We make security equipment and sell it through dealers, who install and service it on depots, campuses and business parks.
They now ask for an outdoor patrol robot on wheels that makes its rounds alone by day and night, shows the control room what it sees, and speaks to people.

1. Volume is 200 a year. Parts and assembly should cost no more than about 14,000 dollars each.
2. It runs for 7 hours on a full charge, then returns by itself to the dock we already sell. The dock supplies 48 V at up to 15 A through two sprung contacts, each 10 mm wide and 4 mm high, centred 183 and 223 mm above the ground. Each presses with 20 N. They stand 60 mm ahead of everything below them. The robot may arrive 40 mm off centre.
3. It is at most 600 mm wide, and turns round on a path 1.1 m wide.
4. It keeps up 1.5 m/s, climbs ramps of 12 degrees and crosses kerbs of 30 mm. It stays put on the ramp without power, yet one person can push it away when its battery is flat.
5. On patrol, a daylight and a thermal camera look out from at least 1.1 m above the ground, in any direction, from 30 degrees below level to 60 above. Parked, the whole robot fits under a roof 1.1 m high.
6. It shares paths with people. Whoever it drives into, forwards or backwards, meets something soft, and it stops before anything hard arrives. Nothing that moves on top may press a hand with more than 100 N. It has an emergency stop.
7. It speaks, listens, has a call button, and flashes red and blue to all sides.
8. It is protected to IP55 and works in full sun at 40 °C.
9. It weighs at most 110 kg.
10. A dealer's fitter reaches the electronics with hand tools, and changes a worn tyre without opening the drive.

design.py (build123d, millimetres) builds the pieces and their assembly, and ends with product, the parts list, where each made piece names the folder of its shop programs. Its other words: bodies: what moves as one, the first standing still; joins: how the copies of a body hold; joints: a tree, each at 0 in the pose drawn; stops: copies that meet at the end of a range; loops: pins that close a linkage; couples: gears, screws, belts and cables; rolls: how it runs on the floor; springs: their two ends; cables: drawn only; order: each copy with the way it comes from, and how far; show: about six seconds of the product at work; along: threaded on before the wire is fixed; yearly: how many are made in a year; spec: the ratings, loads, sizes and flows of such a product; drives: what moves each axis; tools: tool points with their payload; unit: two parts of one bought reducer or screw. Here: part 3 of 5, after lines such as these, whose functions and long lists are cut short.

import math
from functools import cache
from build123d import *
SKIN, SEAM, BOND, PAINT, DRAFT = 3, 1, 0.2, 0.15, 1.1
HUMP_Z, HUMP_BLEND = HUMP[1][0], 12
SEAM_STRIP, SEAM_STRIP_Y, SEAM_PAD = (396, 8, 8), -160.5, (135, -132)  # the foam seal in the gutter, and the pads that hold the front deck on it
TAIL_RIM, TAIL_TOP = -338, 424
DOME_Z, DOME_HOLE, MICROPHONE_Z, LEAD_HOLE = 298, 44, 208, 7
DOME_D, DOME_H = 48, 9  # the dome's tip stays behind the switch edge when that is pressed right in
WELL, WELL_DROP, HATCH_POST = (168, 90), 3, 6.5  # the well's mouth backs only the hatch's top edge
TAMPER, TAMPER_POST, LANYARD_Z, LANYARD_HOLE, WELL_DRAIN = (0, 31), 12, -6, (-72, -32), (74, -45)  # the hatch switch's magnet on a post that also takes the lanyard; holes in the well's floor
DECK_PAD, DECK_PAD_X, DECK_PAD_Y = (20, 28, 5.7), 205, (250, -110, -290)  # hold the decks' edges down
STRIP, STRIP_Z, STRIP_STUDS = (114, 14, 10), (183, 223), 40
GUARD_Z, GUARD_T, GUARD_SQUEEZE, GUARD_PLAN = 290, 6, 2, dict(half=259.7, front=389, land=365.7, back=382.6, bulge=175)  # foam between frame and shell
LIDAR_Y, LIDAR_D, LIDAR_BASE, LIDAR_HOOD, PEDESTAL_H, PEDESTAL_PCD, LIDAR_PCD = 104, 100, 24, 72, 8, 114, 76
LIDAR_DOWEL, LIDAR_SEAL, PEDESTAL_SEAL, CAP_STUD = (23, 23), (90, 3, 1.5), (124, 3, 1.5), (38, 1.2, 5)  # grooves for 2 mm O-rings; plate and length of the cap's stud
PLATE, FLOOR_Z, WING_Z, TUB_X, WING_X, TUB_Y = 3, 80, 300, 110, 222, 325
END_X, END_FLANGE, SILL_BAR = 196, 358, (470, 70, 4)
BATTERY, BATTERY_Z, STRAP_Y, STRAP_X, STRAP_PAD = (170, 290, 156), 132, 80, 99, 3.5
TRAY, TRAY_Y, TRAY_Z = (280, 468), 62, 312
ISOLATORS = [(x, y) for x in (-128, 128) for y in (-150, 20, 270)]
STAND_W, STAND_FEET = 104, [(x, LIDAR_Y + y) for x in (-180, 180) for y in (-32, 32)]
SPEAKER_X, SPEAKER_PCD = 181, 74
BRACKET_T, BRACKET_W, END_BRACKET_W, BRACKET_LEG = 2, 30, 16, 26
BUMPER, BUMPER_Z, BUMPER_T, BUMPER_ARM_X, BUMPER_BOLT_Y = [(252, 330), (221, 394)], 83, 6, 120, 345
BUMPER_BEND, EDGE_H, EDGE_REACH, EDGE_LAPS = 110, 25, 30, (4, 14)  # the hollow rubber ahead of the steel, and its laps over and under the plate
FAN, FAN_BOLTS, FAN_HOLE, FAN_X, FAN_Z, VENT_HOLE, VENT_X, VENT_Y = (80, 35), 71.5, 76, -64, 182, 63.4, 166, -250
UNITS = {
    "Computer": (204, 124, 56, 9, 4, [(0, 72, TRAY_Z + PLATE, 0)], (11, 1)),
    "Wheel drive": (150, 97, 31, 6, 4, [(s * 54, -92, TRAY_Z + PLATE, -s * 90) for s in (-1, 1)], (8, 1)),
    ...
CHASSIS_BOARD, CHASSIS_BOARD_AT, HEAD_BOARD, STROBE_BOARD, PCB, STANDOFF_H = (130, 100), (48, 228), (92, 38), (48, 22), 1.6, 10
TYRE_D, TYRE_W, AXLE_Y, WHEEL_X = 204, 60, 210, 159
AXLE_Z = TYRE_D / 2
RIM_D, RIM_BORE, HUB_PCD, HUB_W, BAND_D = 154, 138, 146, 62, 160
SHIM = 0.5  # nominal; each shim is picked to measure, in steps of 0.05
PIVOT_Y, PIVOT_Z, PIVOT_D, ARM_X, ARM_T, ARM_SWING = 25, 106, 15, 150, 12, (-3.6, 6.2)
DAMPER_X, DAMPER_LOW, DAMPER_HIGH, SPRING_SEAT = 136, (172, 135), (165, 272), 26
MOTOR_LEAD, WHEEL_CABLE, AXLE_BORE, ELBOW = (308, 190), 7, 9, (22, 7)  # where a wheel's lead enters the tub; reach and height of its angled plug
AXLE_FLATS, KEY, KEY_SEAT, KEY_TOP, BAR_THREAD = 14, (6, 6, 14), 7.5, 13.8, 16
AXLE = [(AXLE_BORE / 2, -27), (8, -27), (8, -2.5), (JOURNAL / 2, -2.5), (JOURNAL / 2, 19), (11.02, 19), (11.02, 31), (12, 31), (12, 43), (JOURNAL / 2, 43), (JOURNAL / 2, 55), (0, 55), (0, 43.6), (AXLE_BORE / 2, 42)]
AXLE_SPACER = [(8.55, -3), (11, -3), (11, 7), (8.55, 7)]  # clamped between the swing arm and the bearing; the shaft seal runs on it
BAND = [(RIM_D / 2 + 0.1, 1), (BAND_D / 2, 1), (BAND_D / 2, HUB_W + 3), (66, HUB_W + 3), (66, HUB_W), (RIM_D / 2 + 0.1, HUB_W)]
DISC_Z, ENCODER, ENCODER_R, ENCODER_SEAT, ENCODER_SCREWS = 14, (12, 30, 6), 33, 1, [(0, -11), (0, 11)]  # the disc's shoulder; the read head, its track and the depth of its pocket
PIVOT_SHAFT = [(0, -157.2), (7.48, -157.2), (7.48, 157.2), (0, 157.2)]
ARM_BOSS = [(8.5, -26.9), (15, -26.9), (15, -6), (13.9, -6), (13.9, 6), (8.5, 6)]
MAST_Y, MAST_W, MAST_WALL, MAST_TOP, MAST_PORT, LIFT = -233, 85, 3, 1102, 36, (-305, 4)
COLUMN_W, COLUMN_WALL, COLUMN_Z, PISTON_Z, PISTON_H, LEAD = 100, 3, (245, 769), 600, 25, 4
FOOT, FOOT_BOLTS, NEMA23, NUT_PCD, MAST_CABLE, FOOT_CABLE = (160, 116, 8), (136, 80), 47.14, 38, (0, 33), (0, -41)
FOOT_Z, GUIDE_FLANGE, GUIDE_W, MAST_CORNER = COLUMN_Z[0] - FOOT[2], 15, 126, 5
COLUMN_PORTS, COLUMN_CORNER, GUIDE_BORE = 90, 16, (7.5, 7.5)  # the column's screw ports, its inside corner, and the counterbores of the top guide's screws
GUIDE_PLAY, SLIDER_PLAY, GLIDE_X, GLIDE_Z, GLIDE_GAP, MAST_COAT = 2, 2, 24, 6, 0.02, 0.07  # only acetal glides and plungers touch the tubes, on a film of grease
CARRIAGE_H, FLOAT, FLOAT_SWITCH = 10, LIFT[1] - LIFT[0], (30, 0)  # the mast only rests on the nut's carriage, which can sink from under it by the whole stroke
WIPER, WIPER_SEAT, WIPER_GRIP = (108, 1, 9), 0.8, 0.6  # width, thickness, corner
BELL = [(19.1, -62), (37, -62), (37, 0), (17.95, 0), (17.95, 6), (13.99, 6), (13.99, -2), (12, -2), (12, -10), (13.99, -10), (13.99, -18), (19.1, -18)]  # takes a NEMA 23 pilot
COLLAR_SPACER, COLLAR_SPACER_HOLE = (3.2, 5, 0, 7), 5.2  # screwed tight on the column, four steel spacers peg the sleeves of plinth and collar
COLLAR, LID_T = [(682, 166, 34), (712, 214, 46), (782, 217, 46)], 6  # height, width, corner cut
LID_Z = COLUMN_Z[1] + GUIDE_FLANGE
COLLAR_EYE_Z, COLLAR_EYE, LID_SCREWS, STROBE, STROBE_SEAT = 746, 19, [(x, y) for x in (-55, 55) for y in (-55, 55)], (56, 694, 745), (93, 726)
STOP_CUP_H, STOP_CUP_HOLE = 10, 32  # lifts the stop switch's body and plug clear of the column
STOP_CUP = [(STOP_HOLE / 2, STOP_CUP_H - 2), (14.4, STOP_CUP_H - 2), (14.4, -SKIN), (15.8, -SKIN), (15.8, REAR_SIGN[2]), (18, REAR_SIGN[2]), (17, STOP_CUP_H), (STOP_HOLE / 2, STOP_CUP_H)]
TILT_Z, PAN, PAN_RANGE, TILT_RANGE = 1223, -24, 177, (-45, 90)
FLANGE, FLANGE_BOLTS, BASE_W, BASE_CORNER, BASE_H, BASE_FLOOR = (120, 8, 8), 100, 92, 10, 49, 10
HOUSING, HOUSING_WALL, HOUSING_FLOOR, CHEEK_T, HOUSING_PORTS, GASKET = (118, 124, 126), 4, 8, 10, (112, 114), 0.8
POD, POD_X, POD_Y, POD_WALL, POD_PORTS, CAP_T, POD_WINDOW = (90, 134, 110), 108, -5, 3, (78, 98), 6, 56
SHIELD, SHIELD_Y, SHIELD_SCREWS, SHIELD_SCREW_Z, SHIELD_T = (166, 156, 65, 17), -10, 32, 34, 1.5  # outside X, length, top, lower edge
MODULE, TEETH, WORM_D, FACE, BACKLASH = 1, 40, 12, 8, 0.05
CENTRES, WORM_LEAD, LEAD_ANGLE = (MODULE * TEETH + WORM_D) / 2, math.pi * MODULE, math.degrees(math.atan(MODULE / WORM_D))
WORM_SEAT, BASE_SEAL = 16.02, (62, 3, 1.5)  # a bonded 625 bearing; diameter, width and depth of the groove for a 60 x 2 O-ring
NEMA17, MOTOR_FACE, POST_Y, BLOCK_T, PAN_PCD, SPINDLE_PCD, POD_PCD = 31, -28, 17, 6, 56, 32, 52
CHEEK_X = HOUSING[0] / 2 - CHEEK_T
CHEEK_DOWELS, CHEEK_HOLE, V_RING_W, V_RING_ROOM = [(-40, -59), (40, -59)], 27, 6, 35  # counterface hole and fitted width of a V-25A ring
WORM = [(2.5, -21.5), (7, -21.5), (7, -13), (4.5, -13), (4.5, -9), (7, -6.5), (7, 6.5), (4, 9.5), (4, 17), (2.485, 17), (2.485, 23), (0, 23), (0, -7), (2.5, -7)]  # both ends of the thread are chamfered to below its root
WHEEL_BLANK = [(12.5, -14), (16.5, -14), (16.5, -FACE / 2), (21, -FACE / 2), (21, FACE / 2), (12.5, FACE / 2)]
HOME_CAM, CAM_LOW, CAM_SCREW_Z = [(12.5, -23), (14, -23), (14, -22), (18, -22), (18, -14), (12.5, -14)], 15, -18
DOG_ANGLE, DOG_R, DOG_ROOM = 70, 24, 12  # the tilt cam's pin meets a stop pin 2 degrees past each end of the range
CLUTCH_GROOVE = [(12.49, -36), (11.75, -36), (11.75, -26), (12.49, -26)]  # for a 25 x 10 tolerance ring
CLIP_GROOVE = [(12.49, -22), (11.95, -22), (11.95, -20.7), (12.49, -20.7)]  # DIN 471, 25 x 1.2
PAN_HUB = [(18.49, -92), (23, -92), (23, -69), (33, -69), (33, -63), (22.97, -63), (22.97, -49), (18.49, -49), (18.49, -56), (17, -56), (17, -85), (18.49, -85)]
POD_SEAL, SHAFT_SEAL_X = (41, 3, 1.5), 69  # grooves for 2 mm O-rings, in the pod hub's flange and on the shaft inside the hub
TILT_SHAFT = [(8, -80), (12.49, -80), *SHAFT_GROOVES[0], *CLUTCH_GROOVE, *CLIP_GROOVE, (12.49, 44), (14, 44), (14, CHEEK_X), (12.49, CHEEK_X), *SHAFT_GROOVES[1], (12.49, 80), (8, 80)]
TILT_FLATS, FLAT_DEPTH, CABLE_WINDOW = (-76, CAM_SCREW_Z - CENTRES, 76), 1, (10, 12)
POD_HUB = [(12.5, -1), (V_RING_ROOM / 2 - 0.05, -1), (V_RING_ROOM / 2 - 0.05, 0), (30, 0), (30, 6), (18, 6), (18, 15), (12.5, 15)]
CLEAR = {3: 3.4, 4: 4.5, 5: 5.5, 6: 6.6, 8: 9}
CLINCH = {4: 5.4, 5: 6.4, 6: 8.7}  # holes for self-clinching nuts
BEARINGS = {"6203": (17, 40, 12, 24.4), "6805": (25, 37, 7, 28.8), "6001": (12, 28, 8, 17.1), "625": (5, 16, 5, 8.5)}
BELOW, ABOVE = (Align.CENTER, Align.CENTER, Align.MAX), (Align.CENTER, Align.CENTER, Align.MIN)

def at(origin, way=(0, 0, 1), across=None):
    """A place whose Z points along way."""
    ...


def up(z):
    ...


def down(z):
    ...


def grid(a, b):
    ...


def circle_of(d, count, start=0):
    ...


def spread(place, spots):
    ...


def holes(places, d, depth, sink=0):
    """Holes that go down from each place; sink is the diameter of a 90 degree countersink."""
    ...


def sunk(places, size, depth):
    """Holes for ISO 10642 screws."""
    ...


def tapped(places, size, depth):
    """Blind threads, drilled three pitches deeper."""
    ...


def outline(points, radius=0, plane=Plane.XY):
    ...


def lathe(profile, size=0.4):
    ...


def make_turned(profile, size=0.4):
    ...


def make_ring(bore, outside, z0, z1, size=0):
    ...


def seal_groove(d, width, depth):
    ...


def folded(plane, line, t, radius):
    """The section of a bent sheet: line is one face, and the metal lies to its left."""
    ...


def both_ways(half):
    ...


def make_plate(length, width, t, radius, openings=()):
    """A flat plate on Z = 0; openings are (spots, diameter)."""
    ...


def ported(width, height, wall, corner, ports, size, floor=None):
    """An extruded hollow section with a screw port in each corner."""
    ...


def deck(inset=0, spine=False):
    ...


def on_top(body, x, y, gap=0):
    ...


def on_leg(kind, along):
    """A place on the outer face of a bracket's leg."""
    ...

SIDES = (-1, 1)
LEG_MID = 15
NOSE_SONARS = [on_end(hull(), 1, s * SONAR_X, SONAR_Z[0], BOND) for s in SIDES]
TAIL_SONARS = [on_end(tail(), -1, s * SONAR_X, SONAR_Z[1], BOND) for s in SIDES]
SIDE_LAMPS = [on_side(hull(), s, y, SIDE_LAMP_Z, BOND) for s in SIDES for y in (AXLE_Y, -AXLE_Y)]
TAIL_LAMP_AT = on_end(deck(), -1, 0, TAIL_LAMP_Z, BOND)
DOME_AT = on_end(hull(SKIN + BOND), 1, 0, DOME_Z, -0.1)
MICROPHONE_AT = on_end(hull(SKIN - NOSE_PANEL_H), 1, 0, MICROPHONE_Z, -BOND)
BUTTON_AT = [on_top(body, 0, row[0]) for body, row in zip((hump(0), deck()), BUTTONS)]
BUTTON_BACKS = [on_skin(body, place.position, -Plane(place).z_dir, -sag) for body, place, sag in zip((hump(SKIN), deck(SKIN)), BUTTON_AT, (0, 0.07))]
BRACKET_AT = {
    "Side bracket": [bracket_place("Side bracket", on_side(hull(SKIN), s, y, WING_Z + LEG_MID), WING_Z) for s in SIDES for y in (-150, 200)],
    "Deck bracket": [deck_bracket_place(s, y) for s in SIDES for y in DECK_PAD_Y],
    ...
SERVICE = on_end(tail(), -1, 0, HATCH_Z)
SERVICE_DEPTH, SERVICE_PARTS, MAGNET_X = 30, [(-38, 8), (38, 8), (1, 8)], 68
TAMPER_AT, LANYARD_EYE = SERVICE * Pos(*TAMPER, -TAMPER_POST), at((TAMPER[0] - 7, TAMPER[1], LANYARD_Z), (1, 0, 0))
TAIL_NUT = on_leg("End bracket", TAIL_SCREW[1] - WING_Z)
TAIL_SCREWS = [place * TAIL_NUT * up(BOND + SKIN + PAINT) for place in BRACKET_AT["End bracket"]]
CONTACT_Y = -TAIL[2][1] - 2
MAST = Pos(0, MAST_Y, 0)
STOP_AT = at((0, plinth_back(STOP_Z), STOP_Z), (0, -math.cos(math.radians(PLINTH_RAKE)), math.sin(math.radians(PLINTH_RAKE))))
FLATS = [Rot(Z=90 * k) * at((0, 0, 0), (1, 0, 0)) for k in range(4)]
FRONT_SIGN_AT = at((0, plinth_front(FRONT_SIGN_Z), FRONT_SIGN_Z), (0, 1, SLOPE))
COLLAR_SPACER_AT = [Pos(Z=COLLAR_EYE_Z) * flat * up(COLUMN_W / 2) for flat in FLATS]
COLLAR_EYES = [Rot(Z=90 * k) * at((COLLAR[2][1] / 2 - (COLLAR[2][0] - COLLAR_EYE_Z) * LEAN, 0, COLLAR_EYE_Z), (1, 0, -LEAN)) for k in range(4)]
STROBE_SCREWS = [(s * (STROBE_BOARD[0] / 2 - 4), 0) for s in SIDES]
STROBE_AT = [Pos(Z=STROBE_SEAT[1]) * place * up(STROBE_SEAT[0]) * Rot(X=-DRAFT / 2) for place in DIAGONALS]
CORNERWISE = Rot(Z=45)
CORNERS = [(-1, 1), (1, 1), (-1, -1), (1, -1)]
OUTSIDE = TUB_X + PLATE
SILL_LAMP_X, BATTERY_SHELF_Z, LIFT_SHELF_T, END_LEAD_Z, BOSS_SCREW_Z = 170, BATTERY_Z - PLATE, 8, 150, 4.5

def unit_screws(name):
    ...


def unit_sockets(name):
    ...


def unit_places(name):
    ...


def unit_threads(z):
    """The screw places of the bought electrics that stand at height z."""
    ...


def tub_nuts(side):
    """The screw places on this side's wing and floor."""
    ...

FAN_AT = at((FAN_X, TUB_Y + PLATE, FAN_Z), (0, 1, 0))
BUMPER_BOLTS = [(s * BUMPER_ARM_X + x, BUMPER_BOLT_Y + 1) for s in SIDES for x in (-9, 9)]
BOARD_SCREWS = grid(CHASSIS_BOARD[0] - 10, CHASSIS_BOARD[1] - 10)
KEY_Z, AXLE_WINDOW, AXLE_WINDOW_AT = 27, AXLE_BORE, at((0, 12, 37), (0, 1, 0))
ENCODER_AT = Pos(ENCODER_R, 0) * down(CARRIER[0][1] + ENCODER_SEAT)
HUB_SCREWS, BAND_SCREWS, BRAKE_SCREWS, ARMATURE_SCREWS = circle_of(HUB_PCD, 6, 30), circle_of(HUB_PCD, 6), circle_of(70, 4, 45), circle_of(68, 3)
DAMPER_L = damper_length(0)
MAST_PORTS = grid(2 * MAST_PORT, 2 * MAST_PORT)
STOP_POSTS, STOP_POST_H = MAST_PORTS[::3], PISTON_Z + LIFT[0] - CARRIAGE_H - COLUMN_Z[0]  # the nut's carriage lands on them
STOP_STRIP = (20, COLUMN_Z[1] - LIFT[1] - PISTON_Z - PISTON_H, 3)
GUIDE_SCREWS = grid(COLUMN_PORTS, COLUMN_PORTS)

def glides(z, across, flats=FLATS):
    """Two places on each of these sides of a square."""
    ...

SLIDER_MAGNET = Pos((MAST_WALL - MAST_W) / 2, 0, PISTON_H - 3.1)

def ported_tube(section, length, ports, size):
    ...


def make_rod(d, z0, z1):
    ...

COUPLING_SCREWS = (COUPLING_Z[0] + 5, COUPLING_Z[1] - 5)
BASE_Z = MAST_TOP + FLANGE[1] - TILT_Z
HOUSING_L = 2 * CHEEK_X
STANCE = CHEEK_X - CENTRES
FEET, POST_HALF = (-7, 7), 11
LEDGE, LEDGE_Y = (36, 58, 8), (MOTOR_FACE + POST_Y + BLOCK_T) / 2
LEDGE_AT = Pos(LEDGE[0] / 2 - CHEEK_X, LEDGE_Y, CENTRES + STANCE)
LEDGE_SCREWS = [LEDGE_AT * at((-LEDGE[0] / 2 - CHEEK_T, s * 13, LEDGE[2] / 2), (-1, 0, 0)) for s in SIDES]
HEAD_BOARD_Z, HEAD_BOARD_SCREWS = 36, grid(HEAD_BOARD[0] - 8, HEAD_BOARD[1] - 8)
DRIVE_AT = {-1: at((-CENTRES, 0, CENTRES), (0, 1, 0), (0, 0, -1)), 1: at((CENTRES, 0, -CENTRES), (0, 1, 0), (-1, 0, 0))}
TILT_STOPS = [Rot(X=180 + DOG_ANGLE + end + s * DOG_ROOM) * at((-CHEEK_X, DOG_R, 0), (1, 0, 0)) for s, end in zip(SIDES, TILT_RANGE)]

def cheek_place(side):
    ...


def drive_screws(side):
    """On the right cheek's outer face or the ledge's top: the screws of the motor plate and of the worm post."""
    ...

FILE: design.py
def make_tilt_ledge():
    with BuildPart() as part:
        add(make_plate(*LEDGE, 2))
        sunk([LEDGE_AT.inverse() * place for place in drive_screws(-1)], 3, LEDGE[2])
        tapped([LEDGE_AT.inverse() * place * up(-CHEEK_T) for place in LEDGE_SCREWS], 4, 12)
    return part.part


def make_block(beyond, half, bore):
    foot = STANCE - SHIM
    with BuildPart() as part:
        with BuildSketch() as sketch:
            with Locations(((beyond - foot) / 2, 0)):
                Rectangle(beyond + foot, 2 * half)
            fillet(sketch.vertices().group_by(Axis.X)[-1], 4)
            Circle(bore / 2, mode=Mode.SUBTRACT)
        extrude(amount=BLOCK_T)
        tapped([at((-foot, y, BLOCK_T / 2), (-1, 0, 0)) for y in FEET], 3, 9)
    return part.part


def make_motor_plate():
    """NEMA 17 face."""
    with BuildPart() as part:
        add(make_block(21, 21, 22.2))
        holes(spread(up(BLOCK_T), grid(NEMA17, NEMA17)), CLEAR[3], BLOCK_T)
    return part.part


def make_worm_post():
    return make_block(POST_HALF, POST_HALF, WORM_SEAT)


def make_mesh_shim():
    """Under the motor plate and the worm post: each step of 0.05 in it changes the backlash by 0.036."""
    return make_plate(2 * POST_HALF, BLOCK_T, SHIM, 1, [([(y, 0) for y in FEET], CLEAR[3])])


WORM_SCREW_Z = -17
GROOVE_TIP = WORM_LEAD / 2 + BACKLASH / 2 - 2 * 1.25 * MODULE * math.tan(math.radians(20))


def make_worm():
    """One right-hand start."""
    root, top = WORM_D / 2 - 1.25 * MODULE, WORM_D / 2 + MODULE + 0.2
    mouth = GROOVE_TIP / 2 + (top - root) * math.tan(math.radians(20))
    groove = outline([(root, -GROOVE_TIP / 2), (top, -mouth), (top, mouth), (root, GROOVE_TIP / 2)], plane=Plane.XZ)
    turn = sweep(groove, Helix(WORM_LEAD, WORM_LEAD, WORM_D / 2), is_frenet=True)
    with BuildPart() as part:
        revolve(lathe(WORM))
        for k in range(-3, 4):
            add(Pos(Z=k * WORM_LEAD) * turn, mode=Mode.SUBTRACT)
        holes([at((7, 0, WORM_SCREW_Z), (1, 0, 0))], 3, 5.5)
    return part.part


def involute_wheel():
    pitch = MODULE * TEETH / 2
    base = pitch * math.cos(math.radians(20))
    involute = lambda r: math.tan(math.acos(min(base / r, 1))) - math.acos(min(base / r, 1))
    half = lambda r: (math.pi * MODULE - BACKLASH) / (4 * pitch) + involute(pitch) - involute(r)
    radii = (pitch - 1.25 * MODULE, pitch - 0.1 * MODULE, pitch + MODULE)
    with BuildSketch() as sketch:
        with BuildLine():
            for k in range(TEETH):
                flanks = [[Vector(r, 0).rotate(Axis.Z, 360 * (k + n) / TEETH + way * math.degrees(half(r))) for r in radii] for n, way in ((0, -1), (0, 1), (1, -1))]
                ThreePointArc(*flanks[0])
                Line(flanks[0][2], flanks[1][2])
                ThreePointArc(*flanks[1])
                Line(flanks[1][0], flanks[2][0])
        make_face()
    return sketch.face()


def make_worm_wheel():
    twist = math.degrees(FACE * math.tan(math.radians(LEAD_ANGLE)) / (MODULE * TEETH / 2))
    with BuildPart() as part:
        revolve(lathe([*WHEEL_BLANK[:3], (16.5, FACE / 2), WHEEL_BLANK[-1]], 0))
        add(Solid.extrude_linear_with_rotation(Pos(Z=-FACE / 2) * Rot(Z=-twist / 2) * involute_wheel(), (0, 0, 0), (0, 0, FACE), twist))
        holes([up(FACE / 2)], 25, 27)
    return part.part


CAM_SCREW = at((HOME_CAM[3][0], 0, CAM_SCREW_Z), (1, 0, 0))


def cam_outline():
    with BuildSketch() as sketch:
        Circle(HOME_CAM[3][0])
        split(bisect_by=Plane.YZ)
        Circle(CAM_LOW)
        fillet([v for v in sketch.vertices() if abs(abs(v.Y) - CAM_LOW) < 0.01], 2.5)
    return sketch.sketch


def make_home_cam():
    """High for half a turn, so that the switch tells on which side of home the axis stands. It is fast on the shaft, and keeps its place when the worm wheel slips."""
    with BuildPart() as part:
        revolve(lathe(HOME_CAM))
        extrude(cam_outline(), HOME_CAM[0][1], dir=(0, 0, 1), mode=Mode.INTERSECT)
        holes([CAM_SCREW, Rot(Z=DOG_ANGLE) * CAM_SCREW], 4, 7)
    return part.part


def make_tolerance_ring():
    """Split, and squeezed between its groove and the worm wheel's bore."""
    with BuildPart() as part:
        add(make_ring(2 * CLUTCH_GROOVE[1][0] - 0.04, 25.06, 0.1, 9.9))
        Box(15, 2, 10, align=(Align.MIN, Align.CENTER, Align.MIN), mode=Mode.SUBTRACT)
    return part.part


def make_circlip():
    """DIN 471, 25 x 1.2."""
    with BuildPart() as part:
        with BuildSketch():
            with Locations((-0.6, 0)):
                Circle(14.35)
            with Locations((14, 3), (14, -3)):
                Circle(2.3)
                Circle(1, mode=Mode.SUBTRACT)
            Circle(CLIP_GROOVE[1][0], mode=Mode.SUBTRACT)
            Rectangle(20, 2, align=(Align.MIN, Align.CENTER), mode=Mode.SUBTRACT)
        extrude(amount=1.2)
    return part.part


def make_v_ring():
    return make_turned([(12.3, 1.3), (16.3, -0.2), (16.5, 0.5), (13.6, 2), (16.5, 2.7), (16.5, V_RING_W), (12.3, V_RING_W)], 0)


def make_tilt_shaft():
    """Z runs to the right and X to the rear, where the set screws bear on flats."""
    with BuildPart() as part:
        revolve(lathe(TILT_SHAFT))
        with Locations(*[(12.5, 0, z) for z in TILT_FLATS]):
            Box(2 * FLAT_DEPTH, 20, 6, mode=Mode.SUBTRACT)
        holes([at((-12.5, 0, CABLE_WINDOW[0]), (-1, 0, 0))], CABLE_WINDOW[1], 9)
    return part.part


POD_INNER = POD_X - POD[0] / 2
POD_L = POD[1] - 2 * (CAP_T + GASKET)
POD_SCREW_Z = TILT_FLATS[2] - POD_INNER - POD_WALL
CAMERA_SCREWS = (-30, 20)


def make_pod_hub():
    with BuildPart() as part:
        revolve(lathe(POD_HUB))
        add(seal_groove(*POD_SEAL), mode=Mode.SUBTRACT)
        holes(spread(up(6), circle_of(POD_PCD, 4, 45)), 3, 6)
        holes([at((18, 0, POD_SCREW_Z), (1, 0, 0))], 5, 7.5)
    return part.part


def pod_section():
    return ported(POD[0], POD[2], POD_WALL, 5, POD_PORTS, 3)


def pod_place(side):
    """A camera housing's Z runs from its front end to the rear, and its Y is up."""
    return at((side * POD_X, POD_Y + POD_L / 2, 0), (0, -1, 0), (1, 0, 0))


def pod_face(side, x):
    return at((side * x, 0, 0), (side, 0, 0), (0, -1, 0))


def pod_hub_screws(side):
    return spread(pod_face(side, POD_INNER) * down(0), circle_of(POD_PCD, 4, 45))


def shield_screws(side, x):
    return [at((side * x, SHIELD_Y + s * SHIELD_SCREWS, SHIELD_SCREW_Z), (side, 0, 0)) for s in SIDES]


def camera_screws(side):
    return [at((side * POD_X, y, -POD[2] / 2), (0, 0, -1)) for y in CAMERA_SCREWS]


def breather_place(side):
    return at((side * (POD_X + 25), 0, -POD[2] / 2), (0, 0, -1))


def make_pod(side):
    local = lambda places: [pod_place(side).inverse() * place for place in places]
    with BuildPart() as part:
        add(ported_tube(pod_section(), POD_L, POD_PORTS, 3))
        holes(local([pod_face(side, POD_INNER) * down(0)]), V_RING_ROOM, POD_WALL)
        sunk(local(pod_hub_screws(side) + camera_screws(side)), 3, POD_WALL)
        holes(local(shield_screws(side, POD_X + POD[0] / 2)), 3, POD_WALL)
        holes(local([breather_place(side)]), 6, POD_WALL)
    return part.part


def make_pod_left():
    return make_pod(-1)


def make_pod_right():
    return make_pod(1)


def make_pod_cap(openings=()):
    with BuildPart() as part:
        add(make_plate(POD[0], POD[2], CAP_T, 5, openings))
        sunk(spread(up(CAP_T), grid(*POD_PORTS)), 3, CAP_T)
    return part.part


def make_rear_cap():
    return make_pod_cap()


def make_thermal_cap():
    return make_pod_cap([([(0, 0)], POD_WINDOW)])


POD_LAMP = (-24, 38)


def make_daylight_cap():
    return make_pod_cap([([(0, 0)], POD_WINDOW), ([POD_LAMP], 14.2)])


def make_sun_shield():
    """Over the right housing; the left one is the same, turned round."""
    with BuildPart() as part:
        extrude(folded(Plane.XZ, [(SHIELD[0], SHIELD[3]), (SHIELD[0], SHIELD[2]), (POD_INNER, SHIELD[2])], SHIELD_T, 14), SHIELD[1] / 2, both=True)
        fillet(part.edges().filter_by(Axis.X).group_by(Axis.Z)[0], 8)
        holes([Pos(0, -SHIELD_Y) * place for place in shield_screws(1, SHIELD[0])], CLEAR[3], SHIELD_T)
    return part.part


def make_camera(thermal):
    """A camera block on its foot; Y is its line of sight."""
    with BuildPart() as part:
        with Locations((0, -12, 0)):
            Box(48, 76, 56)
        with Locations((0, -5, POD_WALL - POD[2] / 2)):
            Box(30, 62, 25, align=ABOVE)
        with Locations(at((0, 26, 0), (0, 1, 0))):
            Cylinder(19 if thermal else 23, 22, align=ABOVE)
        tapped([at((0, y, POD_WALL - POD[2] / 2), (0, 0, -1)) for y in CAMERA_SCREWS], 3, 8)
    return part.part


# Boards

def make_chassis_board():
    return make_plate(*CHASSIS_BOARD, PCB, 2, [(BOARD_SCREWS, 3.2)])


def make_head_board():
    return make_plate(*HEAD_BOARD, PCB, 2, [(HEAD_BOARD_SCREWS, 3.2)])


def make_strobe_board():
    return make_plate(*STROBE_BOARD, PCB, 2, [(STROBE_SCREWS, 3.2)])


# Standard and bought parts

def make_screw(name):
    kind, size = name.split()
    d, length = (float(v) for v in size.lstrip("M").split("x"))
    head = {"ISO4762": {3: 5.5, 4: 7, 5: 8.5, 6: 10, 8: 13}.get(d), "ISO7380": 1.9 * d, "ISO10642": 2.24 * d}.get(kind)
    top = {"ISO4762": d, "ISO7380": 0.55 * d}.get(kind, 0)
    crown = {
        "ISO4762": lambda: [(d / 2, 0), (head / 2, 0), (head / 2, 0.9 * d), (head / 2 - 0.1 * d, d)],
        "ISO7380": lambda: [(d / 2, 0), (head / 2, 0), (head / 2, 0.15 * top), (0.45 * head, 0.4 * top), (0.2 * head, top)],
        "ISO10642": lambda: [(d / 2, (d - head) / 2), (head / 2, 0)],
        "ISO4026": lambda: [(d / 2, 0)],
    }[kind]()
    with BuildPart() as part:
        revolve(lathe([(0, -length), (0.38 * d, -length), (d / 2, 0.12 * d - length), *crown, (0, top)], 0))
        with BuildSketch(Plane.XY.offset(top)):
            RegularPolygon(d * (0.4 if kind == "ISO4762" else 0.28), 6, major_radius=False)
        extrude(amount=-0.4 * d, mode=Mode.SUBTRACT)
    return part.part


def make_nut(d, flats, height):
    with BuildPart() as part:
        with BuildSketch():
            RegularPolygon(flats / 2, 6, major_radius=False)
            Circle(d / 2, mode=Mode.SUBTRACT)
        extrude(amount=height)
    return part.part


def make_lock_nut():
    """ISO 7040, M6."""
    with BuildPart() as part:
        add([make_nut(6, 10, 5.2), make_ring(6, 9, 5.2, 7)])
    return part.part


def make_race(size, inner):
    bore, outside, width, shoulder = BEARINGS[size]
    seal, land = shoulder / 2 + 0.05, outside / 2 - 0.15 * (outside - bore)
    shielded = [(seal, 0.3), (land, 0.3), (land, 0), (outside / 2, 0), (outside / 2, width), (land, width), (land, width - 0.3), (seal, width - 0.3)]
    return make_ring(bore, shoulder, 0, width, 0.3) if inner else make_turned(shielded, 0.3)


def make_o_ring(bore, cord):
    with BuildPart() as part:
        Torus((bore + cord) / 2, cord / 2)
    return part.part


def make_unit(name):
    """A cased unit on a flange, with cooling fins and keyed sockets on top."""
    length, width, height, fins, *_ = UNITS[name]
    with BuildPart() as part:
        add(make_plate(length, width, 2, 3, [(unit_screws(name), CLEAR[4])]))
        with BuildSketch():
            RectangleRounded(length - 24, width, 2)
        extrude(amount=height)
        if fins:
            with Locations((0, -8, height)), GridLocations(1, (width - 18) / fins, 1, fins):
                Box(length, 5, 6, align=BELOW, mode=Mode.SUBTRACT)
        with Locations(*unit_sockets(name)):
            Box(10, 9, 6, align=ABOVE, mode=Mode.SUBTRACT)
            with Locations((2, 5)):
                Box(2, 2, 6, align=ABOVE, mode=Mode.SUBTRACT)
    return part.part


BATTERY_PORT = at((0, BATTERY[1] / 2 + 8, 110), (0, 1, 0))


def make_battery():
    with BuildPart() as part:
        Box(*BATTERY, align=ABOVE)
        fillet(part.edges(), 4)
        with Locations((40, BATTERY[1] / 2, 110), (-40, BATTERY[1] / 2, 110)):
            Box(34, 16, 16)
        with Locations(BATTERY_PORT):
            Cylinder(6, 10, align=BELOW)
    return part.part


def make_panel_part(hole, bezel, proud, deep, face=0):
    """A round part that sits in a panel's hole, with its bezel on Z = 0."""
    front = [(bezel / 2, proud - 1), (bezel / 2 - 1, proud), *([(face / 2 + 0.6, proud), (face / 2 + 0.6, proud - 0.8), (face / 2, proud - 0.8), (face / 2, proud)] if face else [])]
    return make_turned([(0, -deep), (hole / 2 - 0.1, -deep), (hole / 2 - 0.1, 0), (bezel / 2, 0), *front, (0, proud)], 0)


def make_socket_cap():
    """It is stretched by 1 over the socket's 32 mm collar."""
    return make_turned([(0, 5), (15.5, 5), (15.5, 0.5), (18, 0.5), (18, 7), (0, 7)])


def make_dome_camera():
    radius = ((DOME_D / 2) ** 2 + DOME_H ** 2) / (2 * DOME_H)
    with BuildPart() as part:
        with Locations(up(10 + DOME_H - radius)):
            Sphere(radius)
        split(bisect_by=Plane.XY.offset(9))
        revolve(lathe([(0, -14), (DOME_HOLE / 2 - 1, -14), (DOME_HOLE / 2 - 1, 6), (31, 6), (31, 8), (28, 10), (0, 10)], 0))
    return part.part


def make_lamp(size, bow):
    """A potted LED strip, bonded on a bowed panel."""
    with BuildPart() as part:
        with BuildSketch():
            SlotOverall(*size)
        extrude(amount=5, both=True)
        with Locations(at((0, 0, -bow), (0, 1, 0))):
            Cylinder(bow + 3, 20, mode=Mode.INTERSECT)
            Cylinder(bow, 20, mode=Mode.SUBTRACT)
    return part.part


def make_speaker():
    with BuildPart() as part:
        add(make_plate(66, 66, 3, 7, [(circle_of(SPEAKER_PCD, 4, 45), CLEAR[4])]))
        revolve(lathe([(0, 3), (29, 3), (20, 16), (20, 28), (0, 28)], 0))
        revolve(lathe([(0, 0), (26, 0), (8, 11), (0, 11)], 0), mode=Mode.SUBTRACT)
    return part.part


def make_fan():
    """A fan behind a filter mat and louvres, which open downward."""
    with BuildPart() as part:
        add(make_plate(FAN[0], *FAN, 4, [(grid(FAN_BOLTS, FAN_BOLTS), CLEAR[4])]))
        add(make_ring(32, FAN_HOLE, 0, FAN[1] - 5), mode=Mode.SUBTRACT)
        with Locations(up(FAN[1] - 3)), GridLocations(1, 7, 1, 8), Locations(Rot(X=-40)):
            Box(60, 3.5, 14, mode=Mode.SUBTRACT)
    return part.part

def make_vent():
    """A labyrinth vent with a mesh; its hood stands on Z = 0."""
    with BuildPart() as part:
        revolve(lathe([(28, -12), (31.5, -12), (31.5, 0), (38, 0), (38, 20), (0, 20), (0, 18), (28, 18)]))
        with PolarLocations(33, 36), Locations((0, 0, 10.5)):
            Box(12, 3.5, 15, mode=Mode.SUBTRACT)
    return part.part


def make_lidar_base():
    with BuildPart() as part:
        add(make_rod(LIDAR_D, 0, LIDAR_BASE))
        tapped(spread(down(0), circle_of(LIDAR_PCD, 4)), 4, 10)
        holes([Pos(*LIDAR_DOWEL) * down(0)], 4.05, 5)
    return part.part


def make_stud_post(d, height, size, stud):
    """A spacer or rubber mount, with a stud below Z = 0 and a thread in its top."""
    with BuildPart() as part:
        Cylinder(d / 2, height, align=ABOVE)
        Cylinder(size / 2, stud, align=BELOW)
        holes([up(height)], size, min(height - 1, 7))
    return part.part


def make_block_part(length, width, height):
    with BuildPart() as part:
        Box(length, width, height, align=ABOVE)
    return part.part


def make_grommet(hole, *leads):
    """A closed grommet, pierced for each of its leads (x, y, diameter)."""
    with BuildPart() as part:
        revolve(lathe([(0, -PLATE - 1.5), (hole / 2 + 1, -PLATE - 1.5), (hole / 2 + 1, -PLATE), (hole / 2, -PLATE), (hole / 2, 0), (hole / 2 + 3, 0), (hole / 2 + 3, 2), (0, 2)], 0))
        for x, y, d in leads:
            holes([up(2) * Pos(x, y)], d, PLATE + 4)
    return part.part


def make_cable_bush(hole, length):
    wall = 0.7
    return make_turned([(hole / 2 - wall, -length), (hole / 2, -length), (hole / 2, 0), (hole / 2 + 1, 0), (hole / 2 + 1, 0.6), (hole / 2 - 0.4, 0.6), (hole / 2 - wall, -2)], 0)


def make_clinch_nut(size, body, height):
    shank = CLINCH[size]
    return make_turned([(size / 2, -0.9), (shank / 2, -0.9), (shank / 2, 0), (body / 2, 0), (body / 2, height), (size / 2, height)], 0)


def make_key():
    with BuildPart() as part:
        with BuildSketch():
            SlotOverall(KEY[2], KEY[0])
        extrude(amount=KEY[1])
    return part.part


def make_shoulder_screw(d, length, size, screwed, head, high):
    """ISO 7379; the shoulder ends on Z = 0."""
    with BuildPart() as part:
        revolve(lathe([(0, -screwed), (size / 2, -screwed), (size / 2, 0), (d / 2 - 0.01, 0), (d / 2 - 0.01, length), (head / 2, length), (head / 2, length + high), (0, length + high)], 0.3))
        with BuildSketch(Plane.XY.offset(length + high)):
            RegularPolygon(d / 4, 6, major_radius=False)
        extrude(amount=-3, mode=Mode.SUBTRACT)
    return part.part


# Where each copy stands

HERE = Location()
ENDS = [HERE, Rot(Z=180)]
WHEELS = [at((sx * WHEEL_X, sy * AXLE_Y, AXLE_Z), (sx, 0, 0), (0, sy, 0)) for sx, sy in CORNERS]
ARMS = [at((sx * ARM_X, sy * PIVOT_Y, PIVOT_Z), (sy, 0, 0), (0, sy, 0)) for sx, sy in CORNERS]
PIVOTS = [at((sx * ARM_X, sy * PIVOT_Y, PIVOT_Z), (sx, 0, 0), (0, sx, 0)) for sx, sy in CORNERS]
DAMPERS = [at((sx * DAMPER_X, sy * DAMPER_HIGH[0], DAMPER_HIGH[1]), (0, sy * (DAMPER_HIGH[0] - DAMPER_LOW[0]), DAMPER_HIGH[1] - DAMPER_LOW[1])) for sx, sy in CORNERS]
LIFT_AT, SLIDER_AT, CAP_AT = MAST * Pos(Z=FOOT_Z), MAST * Pos(Z=PISTON_Z), MAST * Pos(Z=MAST_TOP)
NECK = MAST * Pos(Z=TILT_Z)
HEAD = NECK * Rot(Z=PAN)
DRIVES = [HEAD * DRIVE_AT[s] for s in SIDES]
WORM_WHEELS = [HEAD * at((-CENTRES, 0, 0), (1, 0, 0), (0, -1, 0)), HEAD * Pos(Z=-CENTRES)]
CAMS = [WORM_WHEELS[0], NECK * Pos(Z=-CENTRES)]
CHEEKS = [HEAD * cheek_place(s) for s in SIDES]
POD_HUBS = [HEAD * pod_face(s, POD_INNER + POD_WALL) for s in SIDES]
FRONT_CAPS, REAR_CAPS = ([HEAD * at((s * POD_X, POD_Y + end * (POD_L / 2 + GASKET), 0), (0, end, 0), (-end, 0, 0)) for s in SIDES] for end in (1, -1))
HEAD_BOARD_AT = CHEEKS[1] * down(0) * Pos(0, -HEAD_BOARD_Z)
LIDAR_AT, TRAY_TOP = Pos(0, LIDAR_Y, HUMP_Z), up(TRAY_Z + PLATE)
CLINCHED = BRACKET_AT["Sill bracket"] + BRACKET_AT["Tail bracket"] + BRACKET_AT["Chin bracket"]
SWITCH_AT, SOCKET_AT, RELEASE_AT = spread(SERVICE * up(3 - SERVICE_DEPTH), SERVICE_PARTS)
MAGNETS = [(s * MAGNET_X, 0) for s in SIDES]
LIDAR_TOP, SWITCH_R = LIDAR_AT * up(PEDESTAL_H + LIDAR_BASE + LIDAR_HOOD + CAP_STUD[1]), HOME_CAM[3][0] + 4.8  # a home switch's face is 0.8 from its cam


def within(frames, *places):
    return [frame * place for frame in frames for place in places]


def set_screw(radius, z):
    return at((radius, 0, z), (1, 0, 0))


AT = {
    **{name: [HERE] for name in (
        "Tub left", "Tub right", "Tray", "Side right", "Side left", "Nose", "Front window", "Side window right", "Side window left", "Front deck", "Rear deck", "Tail", "Hatch", "Contact carrier", "Seam strip", "Brow seal",
        "Seam gutter", "Shoulder strip right", "Shoulder strip left", "Liner front right", "Liner rear right", "Liner front left", "Liner rear left", "Diffuser right", "Diffuser left", "Headlamp right", "Headlamp left")},
    **{name: [MAST] for name in ("Column", "Plinth", "Collar lid")},
    **{name: WHEELS for name in ("Axle", "Axle spacer", "Stator carrier", "Stator", "Magnet ring", "Brake", "Armature", "Brake shim", "Encoder disc", "Rim", "Inner cover", "Outer cover", "Tyre", "Tyre band", "Axle seal")},
    **{name: [LIFT_AT] for name in ("Lift foot", "Motor bell", "Lead screw", "Screw spacer", "Coupling")},
    **{name: unit_places(name) for name in UNITS},
    **BRACKET_AT,
    "End plate": ENDS,
    "Sill bar": [Pos(Z=FLOOR_Z - SILL_BAR[2])],
    "Battery shelf": [Pos(Z=BATTERY_SHELF_Z)],
    "Battery": [Pos(Z=BATTERY_Z)],
    "Battery strap": [Pos(0, s * STRAP_Y, BATTERY_Z) for s in SIDES],
    "Lift shelf": [MAST * Pos(Z=FOOT_Z - LIFT_SHELF_T)],
    "Lidar stand": [Pos(0, LIDAR_Y)],
    "Bumper plate": within(ENDS, up(FLOOR_Z - BUMPER_T)),
    "Switch edge": within(ENDS, up(FLOOR_Z - BUMPER_T)),
    "Bumper buffer": within(ENDS, *[Pos(s * BUMPER_ARM_X, BUMPER[1][1] + 2, BUMPER_Z + EDGE_H / 2) for s in SIDES]),
    "Bumper nut": within(ENDS, *spread(up(FLOOR_Z + PLATE), BUMPER_BOLTS)),
    "Bracket nut": within(CLINCHED, up(BRACKET_T)),
    "Wing bracket nut": within(BRACKET_AT["Nose bracket"], up(BRACKET_T)) + within(BRACKET_AT["End bracket"], TAIL_NUT * down(-BRACKET_T)),
    "Deck pad": within(BRACKET_AT["Deck bracket"], on_leg("Deck bracket", LEG_MID)),
    "Seam pad": [on_top(deck(SKIN), x, y, -DECK_PAD[2]) * Rot(Z=90) for x, y in both_ways([SEAM_PAD])],
    "Fan": within(ENDS, FAN_AT),
    "Fan nut": within(ENDS, *spread(FAN_AT * down(-PLATE), grid(FAN_BOLTS, FAN_BOLTS))),
    "Vent": [Pos(s * VENT_X, VENT_Y) * down(WING_Z - PLATE) for s in SIDES],
    "Vent nut": [Pos(s * VENT_X, VENT_Y, WING_Z) for s in SIDES],
    "Left tub nut": within(tub_nuts(-1), down(-PLATE)),
    "Right tub nut": within(tub_nuts(1), down(-PLATE)),
    "Tray nut": within(unit_threads(TRAY_Z + PLATE), down(-PLATE)),
    "Stand nut": spread(LIDAR_AT * down(-SKIN - PLATE), circle_of(PEDESTAL_PCD, 4, 45)),
    "Shelf nut": spread(down(BATTERY_SHELF_Z), grid(2 * STRAP_X, 2 * STRAP_Y)),
    "Battery pad": [Pos(0, s * STRAP_Y, BATTERY_Z + BATTERY[2]) for s in SIDES],
    "Side guard": [Pos(Z=GUARD_Z + GUARD_T) * Rot(Y=180), Pos(Z=GUARD_Z)],
    "Nose guard": [Pos(Z=GUARD_Z)],
    "Tail guard": [Pos(Z=GUARD_Z)],
    "Lip guard": [Pos(Z=TAIL_TOP - GUARD_SQUEEZE)],
    **{name: [end * at((0, TUB_Y + PLATE, END_LEAD_Z), (0, 1, 0))] for name, end in zip(("Front grommet", "Rear grommet"), ENDS)},
    "Wheel grommet": [at((sx * OUTSIDE, sy * MOTOR_LEAD[0], MOTOR_LEAD[1]), (sx, 0, 0)) for sx, sy in CORNERS],
    "Edge grommet": within(ENDS, up(FLOOR_Z + PLATE) * Pos(0, BUMPER_BOLT_Y)),
    "Isolator": spread(up(WING_Z), ISOLATORS),
    "Standoff": spread(Pos(*CHASSIS_BOARD_AT, TRAY_Z), BOARD_SCREWS),
    "Chassis board": [Pos(*CHASSIS_BOARD_AT, TRAY_Z + STANDOFF_H)],
    "Speaker": [Pos(s * SPEAKER_X, 0, WING_Z) for s in SIDES],
    "Sill lamp": [down(FLOOR_Z - SILL_BAR[2]) * Pos(s * SILL_LAMP_X, 0) for s in SIDES],

    "Pivot boss": within(PIVOTS, up(OUTSIDE - ARM_X)),
    "Pivot shaft": [at((0, s * PIVOT_Y, PIVOT_Z), (1, 0, 0)) for s in SIDES],
    "Damper bar": [at((0, s * DAMPER_HIGH[0], DAMPER_HIGH[1]), (1, 0, 0)) for s in SIDES],
    "Swing arm": ARMS,
    "Arm boss": PIVOTS,
    "Bush": within(PIVOTS, up(ARM_BOSS[-1][1]), down(ARM_BOSS[0][1])),
    "Pivot washer": within(PIVOTS, up(PIVOT_SHAFT[2][1] - ARM_X)),
    "Damper": DAMPERS,
    "Damper rod": DAMPERS,
    "Bump stop": DAMPERS,
    "Spring": within(DAMPERS, up(SPRING_SEAT - DAMPER_L)),
    "Spring collar": within(DAMPERS, up(-SPRING_SEAT)),
    "Upper eye screw": [at((sx * (DAMPER_X - 8), sy * DAMPER_HIGH[0], DAMPER_HIGH[1]), (sx, 0, 0)) for sx, sy in CORNERS],
    "Lower eye screw": [at((sx * (DAMPER_X + 8), sy * DAMPER_LOW[0], DAMPER_LOW[1]), (-sx, 0, 0)) for sx, sy in CORNERS],
    "Axle nut": within(WHEELS, down(AXLE_SPACER[0][1] - ARM_T)),
    "Axle plug": within(WHEELS, down(AXLE[0][1])),
    "Window bush": within(WHEELS, AXLE_WINDOW_AT),
    "Key": within(WHEELS, at((0, -KEY_SEAT, KEY_Z), (0, -1, 0), (0, 0, 1))),
    "Encoder head": within(WHEELS, ENCODER_AT),
    "Wheel bearing inner": within(WHEELS, up(7), up(43)),
    "Wheel bearing outer": within(WHEELS, up(7), up(43)),
    "Hub O-ring": within(WHEELS, up(7.9), up(HUB_W - 7.9)),
    "Bearing shim": within(WHEELS, up(7 - SHIM)),

    "Lift motor": [LIFT_AT * up(BELL[0][1])],
    "Lift rotor": [LIFT_AT * up(BELL[0][1])],
    "Screw bearing inner": within([LIFT_AT], up(-18), up(-2)),
    "Screw bearing outer": within([LIFT_AT], up(-18), up(-2)),
    "Lock nut": [LIFT_AT * down(-18)],
    "Mast slider": [SLIDER_AT],
    "Nut carriage": [SLIDER_AT * up(-CARRIAGE_H)],
    "Lead nut": [SLIDER_AT * up(-CARRIAGE_H)],
    "Float switch": [SLIDER_AT * Pos(*FLOAT_SWITCH)],
    "Slider glide": within([SLIDER_AT], *glides(PISTON_H / 2, COLUMN_W - 2 * (COLUMN_WALL + GLIDE_GAP), FLATS[2:])),  # rear and left, and front and right in the top guide: hard braking leans the mast on the screws
    "Slider plunger": within([SLIDER_AT], *glides(PISTON_H / 2, COLUMN_W - 2 * (COLUMN_WALL + GLIDE_GAP), FLATS[:2])),
    "Guide glide": within([MAST * up(COLUMN_Z[1])], *glides(GLIDE_Z, MAST_W + 2 * (MAST_COAT + GLIDE_GAP + 20), FLATS[:2])),
    "Guide plunger": [MAST * up(COLUMN_Z[1]) * place * down(0) for place in glides(GLIDE_Z, MAST_W + 2 * (MAST_COAT + GLIDE_GAP), FLATS[2:])],
    "Slider magnet": [SLIDER_AT * SLIDER_MAGNET],
    "Lift switch": [MAST * at((-COLUMN_W / 2, 0, PISTON_Z + PISTON_H - 1.5 + z), (-1, 0, 0)) for z in LIFT],
    "Mast": [SLIDER_AT * up(PISTON_H)],
    "Top guide": [MAST * up(COLUMN_Z[1])],
    "Wiper": [MAST * up(LID_Z - WIPER_SEAT)],
    "Stop post": spread(LIFT_AT * up(FOOT[2]), STOP_POSTS),
    "Stop strip": [SLIDER_AT * Pos(Z=PISTON_H + STOP_STRIP[1] / 2) * flat * up(MAST_W / 2) for flat in FLATS[1::2]],
    "Mast cap": [CAP_AT],

    "Lidar pedestal": [LIDAR_AT],
    "Lidar": [LIDAR_AT * up(PEDESTAL_H)],
    "Lidar hood": [LIDAR_AT * up(PEDESTAL_H + LIDAR_BASE)],
    "Lidar cap": [LIDAR_TOP],
    "Cap stud": [LIDAR_TOP],
    "Lidar dowel": [LIDAR_AT * Pos(*LIDAR_DOWEL, -8)],
    "Lidar O-ring": [LIDAR_AT * up(PEDESTAL_H - LIDAR_SEAL[2] / 2)],
    "Pedestal O-ring": [LIDAR_AT * up(PEDESTAL_SEAL[2] / 2)],
    "Sonar": NOSE_SONARS + TAIL_SONARS,
    "Side lamp": SIDE_LAMPS,
    "Tail lamp": [TAIL_LAMP_AT],
    "Dome camera": [DOME_AT * up(-6)],
    "Microphone": [MICROPHONE_AT * down(0)],
    "Call button": BUTTON_AT[:1],
    "Power button": BUTTON_AT[1:],
    "Call button nut": [BUTTON_BACKS[0] * down(0)],
    "Power button nut": [BUTTON_BACKS[1] * down(0)],
    "Cable lug": [at((0, CONTACT_Y + STRIP[2], z), (0, 1, 0), (-1, 0, 0)) for z in STRIP_Z],
    "Charging strip": [at((0, CONTACT_Y + STRIP[2], z), (0, 1, 0)) for z in STRIP_Z],
    "Service box": [SERVICE],
    "Box magnet": spread(SERVICE * up(-HATCH_POST - 3), MAGNETS),
    "Hatch magnet": [*spread(SERVICE * up(-HATCH_POST), MAGNETS), TAMPER_AT],
    "Hatch switch": [SERVICE * Pos(*TAMPER) * down(-SERVICE_DEPTH)],
    "Main switch": [SWITCH_AT],
    "Charge socket": [SOCKET_AT],
    "Socket cap": [SOCKET_AT],
    "Collar spacer": within([MAST], *COLLAR_SPACER_AT),
    "Brake release": [RELEASE_AT],
    "Stop cup": [MAST * STOP_AT],
    "Stop button": [MAST * STOP_AT * up(STOP_CUP_H)],
    "Panel nut": [SWITCH_AT * down(-3), SOCKET_AT * down(-3), RELEASE_AT * down(-3), MAST * STOP_AT * down(STOP_CUP[0][1])],
    "Rear sign": [MAST * STOP_AT],
    "Front sign": [MAST * FRONT_SIGN_AT],
    "Collar": [MAST * CORNERWISE.inverse()],
    "Red lens": [MAST * Rot(Z=a) for a in (45, 225)],  # the colours alternate, so that every side sees both
    "Blue lens": [MAST * Rot(Z=a) for a in (315, 135)],
    "Strobe board": within([MAST], *STROBE_AT),
    "Strobe nut": within([MAST * seat for seat in STROBE_AT], *spread(down(-2.54), STROBE_SCREWS)),
    "Collar camera": within([MAST], *COLLAR_EYES),
    "Camera nut": within([MAST], *[eye * down(-SKIN) for eye in COLLAR_EYES]),
    "Lid gasket": [MAST * up(LID_Z - 3)],

    "Head base": [NECK * up(BASE_Z)],
    "Head nut": spread(CAP_AT * up(2 * FLANGE[1]), grid(FLANGE_BOLTS, FLANGE_BOLTS)),
    "Base O-ring": [NECK * up(BASE_Z + BASE_SEAL[2] / 2)],
    "Pan seal": [NECK * up(BASE_Z + BASE_H - 6)],
    "Pan spindle": [NECK],
    "Slip ring": [NECK * up(-100)],
    "Slip ring rotor": [NECK * up(-100)],
    "Pan hub": [HEAD],
    "Pan bearing inner": within([HEAD], up(-92), up(-56)),
    "Pan bearing outer": within([HEAD], up(-92), up(-56)),
    "Head housing": [HEAD * at((-HOUSING_L / 2, 0, 0), (1, 0, 0))],
    "Cheek left": CHEEKS[:1],
    "Cheek right": CHEEKS[1:],
    "Cheek dowel": within(CHEEKS, *spread(up(-5), CHEEK_DOWELS)),
    "Tilt bearing inner": CHEEKS,
    "Tilt bearing outer": CHEEKS,
    "Tilt seal": within(CHEEKS, up(CHEEK_T)),
    "Tilt shaft": [HEAD * at((0, 0, 0), (1, 0, 0), (0, -1, 0))],
    "Shaft bush": [HEAD * at((CABLE_WINDOW[0], 12.5, 0), (0, 1, 0))],
    "Worm wheel": WORM_WHEELS,
    "Home cam": CAMS,
    "Tolerance ring": within(CAMS, up(CLUTCH_GROOVE[0][1] + CENTRES)),
    "Circlip": within(CAMS, up(FACE / 2)),
    "Tilt stop pin": [*within([HEAD * place for place in TILT_STOPS], up(-6)), CAMS[0] * Rot(Z=DOG_ANGLE) * CAM_SCREW * up(-5)],
    "Mesh shim": within(DRIVES, *[at((-STANCE, 0, z + BLOCK_T / 2), (1, 0, 0)) for z in (MOTOR_FACE, POST_Y)]),
    "Worm": DRIVES,
    "Tilt ledge": [HEAD * LEDGE_AT],
    "Motor plate": within(DRIVES, up(MOTOR_FACE)),
    "Head motor": within(DRIVES, up(MOTOR_FACE)),
    "Head rotor": within(DRIVES, up(MOTOR_FACE)),
    "Worm post": within(DRIVES, up(POST_Y)),
    "Worm bearing inner": within(DRIVES, up(POST_Y)),
    "Worm bearing outer": within(DRIVES, up(POST_Y)),
    "Home switch": [HEAD * at((-CHEEK_X, 0, SWITCH_R), (1, 0, 0)), HEAD * Pos(0, SWITCH_R, PAN_HUB[6][1])],
    "Board post": spread(HEAD_BOARD_AT, HEAD_BOARD_SCREWS),
    "Head board": [HEAD_BOARD_AT * up(6)],
    "Pod left": [HEAD * pod_place(-1)],
    "Pod right": [HEAD * pod_place(1)],
    "Pod hub": POD_HUBS,
    "Pod O-ring": within(POD_HUBS, up(POD_SEAL[2] / 2)),
    "Shaft O-ring": [HEAD * pod_face(s, SHAFT_SEAL_X) for s in SIDES],
    "Pod breather": [HEAD * breather_place(s) for s in SIDES],
    "Thermal cap": FRONT_CAPS[:1],
    "Daylight cap": FRONT_CAPS[1:],
    "Rear cap": REAR_CAPS,
    "Pod gasket": within(FRONT_CAPS + REAR_CAPS, up(-GASKET / 2)),
    "Germanium window": [FRONT_CAPS[0] * down(0)],
    "Glass window": [FRONT_CAPS[1] * down(0)],
    "Pod lamp": [FRONT_CAPS[1] * Pos(*POD_LAMP, CAP_T)],
    "Pod lamp nut": [FRONT_CAPS[1] * Pos(*POD_LAMP) * down(0)],
    "Shield pad": [HEAD * Pos(s * (POD_INNER + 16), SHIELD_Y, POD[2] / 2) for s in SIDES],
    "Thermal camera": [HEAD * Pos(-POD_X, 0)],
    "Daylight camera": [HEAD * Pos(POD_X, 0)],
    "Sun shield": within([HEAD * Pos(0, SHIELD_Y)], *ENDS[::-1]),
    "Shield spacer": [HEAD * p for s in SIDES for p in shield_screws(s, POD_X + POD[0] / 2)],
}

SCREWS = {
    "Strap screw": ("ISO4762 M5x8", spread(up(BATTERY_Z + 2), grid(2 * STRAP_X, 2 * STRAP_Y))),
    "Bay screw": ("ISO7380 M4x8", within(unit_threads(FLOOR_Z + PLATE), up(2))),
    "Wing screw": ("ISO7380 M4x8", within(unit_threads(WING_Z), up(2))),
    "Unit screw": ("ISO7380 M4x8", within(unit_threads(TRAY_Z + PLATE), up(2))),
    "Tray screw": ("ISO7380 M4x8", spread(TRAY_TOP, ISOLATORS)),
    "Board screw": ("ISO7380 M3x6", spread(AT["Chassis board"][0] * up(PCB), BOARD_SCREWS)),
    "Speaker screw": ("ISO7380 M4x8", within(AT["Speaker"], *spread(up(3), circle_of(SPEAKER_PCD, 4, 45)))),
    "Stand screw": ("ISO4762 M4x8", spread(up(WING_Z + PLATE), STAND_FEET)),
    "Bumper screw": ("ISO7380 M6x14", within(AT["Bumper nut"], down(-PLATE - BUMPER_T))),
    "Nose bracket screw": ("ISO7380 M4x8", within(BRACKET_AT["Nose bracket"], down(-PLATE))),
    "End bracket screw": ("ISO7380 M4x8", within(BRACKET_AT["End bracket"], up(BRACKET_T))),
    "Tail screw": ("ISO7380 M4x10", TAIL_SCREWS),
    "Fan screw": ("ISO4762 M4x45", within(AT["Fan"], *spread(up(FAN[1]), grid(FAN_BOLTS, FAN_BOLTS)))),
    "Band screw": ("ISO7380 M4x16", within(WHEELS, *spread(up(BAND[2][1]), BAND_SCREWS))),
    "Side bracket screw": ("ISO7380 M4x8", within(BRACKET_AT["Side bracket"], up(BRACKET_T))),
    "Sill screw": ("ISO7380 M4x10", within(CLINCHED[:2], down(-SILL_BAR[2])) + within(CLINCHED[2:], down(-PLATE))),
    "Shaft set screw": ("ISO4026 M4x8", within(AT["Pivot boss"], at((0, -PIVOT_SHAFT[1][0] - 8, BOSS_SCREW_Z), (0, -1, 0)))),
    "Pivot screw": ("ISO7380 M8x16", within(AT["Pivot washer"], up(2))),
    "Brake screw": ("ISO10642 M4x16", within(WHEELS, *spread(down(21), BRAKE_SCREWS))),
    "Encoder screw": ("ISO7380 M3x8", within(AT["Encoder head"], *spread(up(2), ENCODER_SCREWS))),
    "Armature screw": ("ISO7380 M4x10", within(WHEELS, *spread(down(48.5), ARMATURE_SCREWS))),
    "Inner hub screw": ("ISO10642 M3x12", within(WHEELS, *spread(down(0), HUB_SCREWS))),
    "Outer hub screw": ("ISO10642 M3x12", within(WHEELS, *spread(up(HUB_W), HUB_SCREWS))),
    "Foot screw": ("ISO4762 M8x16", spread(LIFT_AT * up(FOOT[2]), grid(*FOOT_BOLTS))),
    "Bell screw": ("ISO10642 M4x16", spread(LIFT_AT * up(FOOT[2]), grid(NEMA23, NEMA23))),
    "Lift motor screw": ("ISO4762 M4x12", spread(LIFT_AT * down(BELL[0][1] - 5), grid(NEMA23, NEMA23))),
    "Coupling screw": ("ISO4026 M4x8", [LIFT_AT * set_screw(12, z) for z in COUPLING_SCREWS]),
    "Nut screw": ("ISO4762 M5x14", spread(AT["Lead nut"][0] * down(-6), circle_of(NUT_PCD, 4, 45))),
    "Slider screw": ("ISO10642 M5x40", spread(SLIDER_AT * down(0), MAST_PORTS)),
    "Mast cap screw": ("ISO10642 M5x20", spread(CAP_AT * up(FLANGE[1]), MAST_PORTS)),
    "Head bolt": ("ISO7380 M6x25", spread(CAP_AT * down(0), grid(FLANGE_BOLTS, FLANGE_BOLTS))),
    "Pedestal screw": ("ISO10642 M4x16", spread(LIDAR_AT * up(PEDESTAL_H), circle_of(PEDESTAL_PCD, 4, 45))),
    "Lidar screw": ("ISO10642 M4x16", spread(LIDAR_AT * down(0), circle_of(LIDAR_PCD, 4))),
    "Terminal screw": ("ISO7380 M4x6", within(AT["Cable lug"], up(1))),
    "Strip screw": ("ISO7380 M4x8", within(AT["Charging strip"], *[Pos(s * STRIP_STUDS, 0, 4) for s in SIDES])),
    "Collar screw": ("ISO7380 M3x10", within(AT["Collar spacer"], up(COLLAR_SPACER[3]))),
    "Guide screw": ("ISO4762 M4x20", spread(MAST * up(LID_Z - GUIDE_BORE[1]), GUIDE_SCREWS)),
    "Strobe screw": ("ISO7380 M3x8", within(AT["Strobe board"], *spread(up(PCB), STROBE_SCREWS))),
    "Lid screw": ("ISO10642 M4x14", spread(MAST * up(LID_Z + LID_T), LID_SCREWS)),
    "Spindle screw": ("ISO10642 M4x16", spread(NECK * down(BASE_Z), circle_of(SPINDLE_PCD, 4, 45))),
    "Pan hub screw": ("ISO4762 M4x12", spread(HEAD * down(PAN_HUB[2][1]), circle_of(PAN_PCD, 4, 45))),
    "Cheek screw": ("ISO10642 M4x20", within(CHEEKS, *spread(up(CHEEK_T), grid(*HOUSING_PORTS)))),
    "Drive screw": ("ISO10642 M3x16", [HEAD * p for s in SIDES for p in drive_screws(s)]),
    "Ledge screw": ("ISO10642 M4x20", within([HEAD], *LEDGE_SCREWS)),
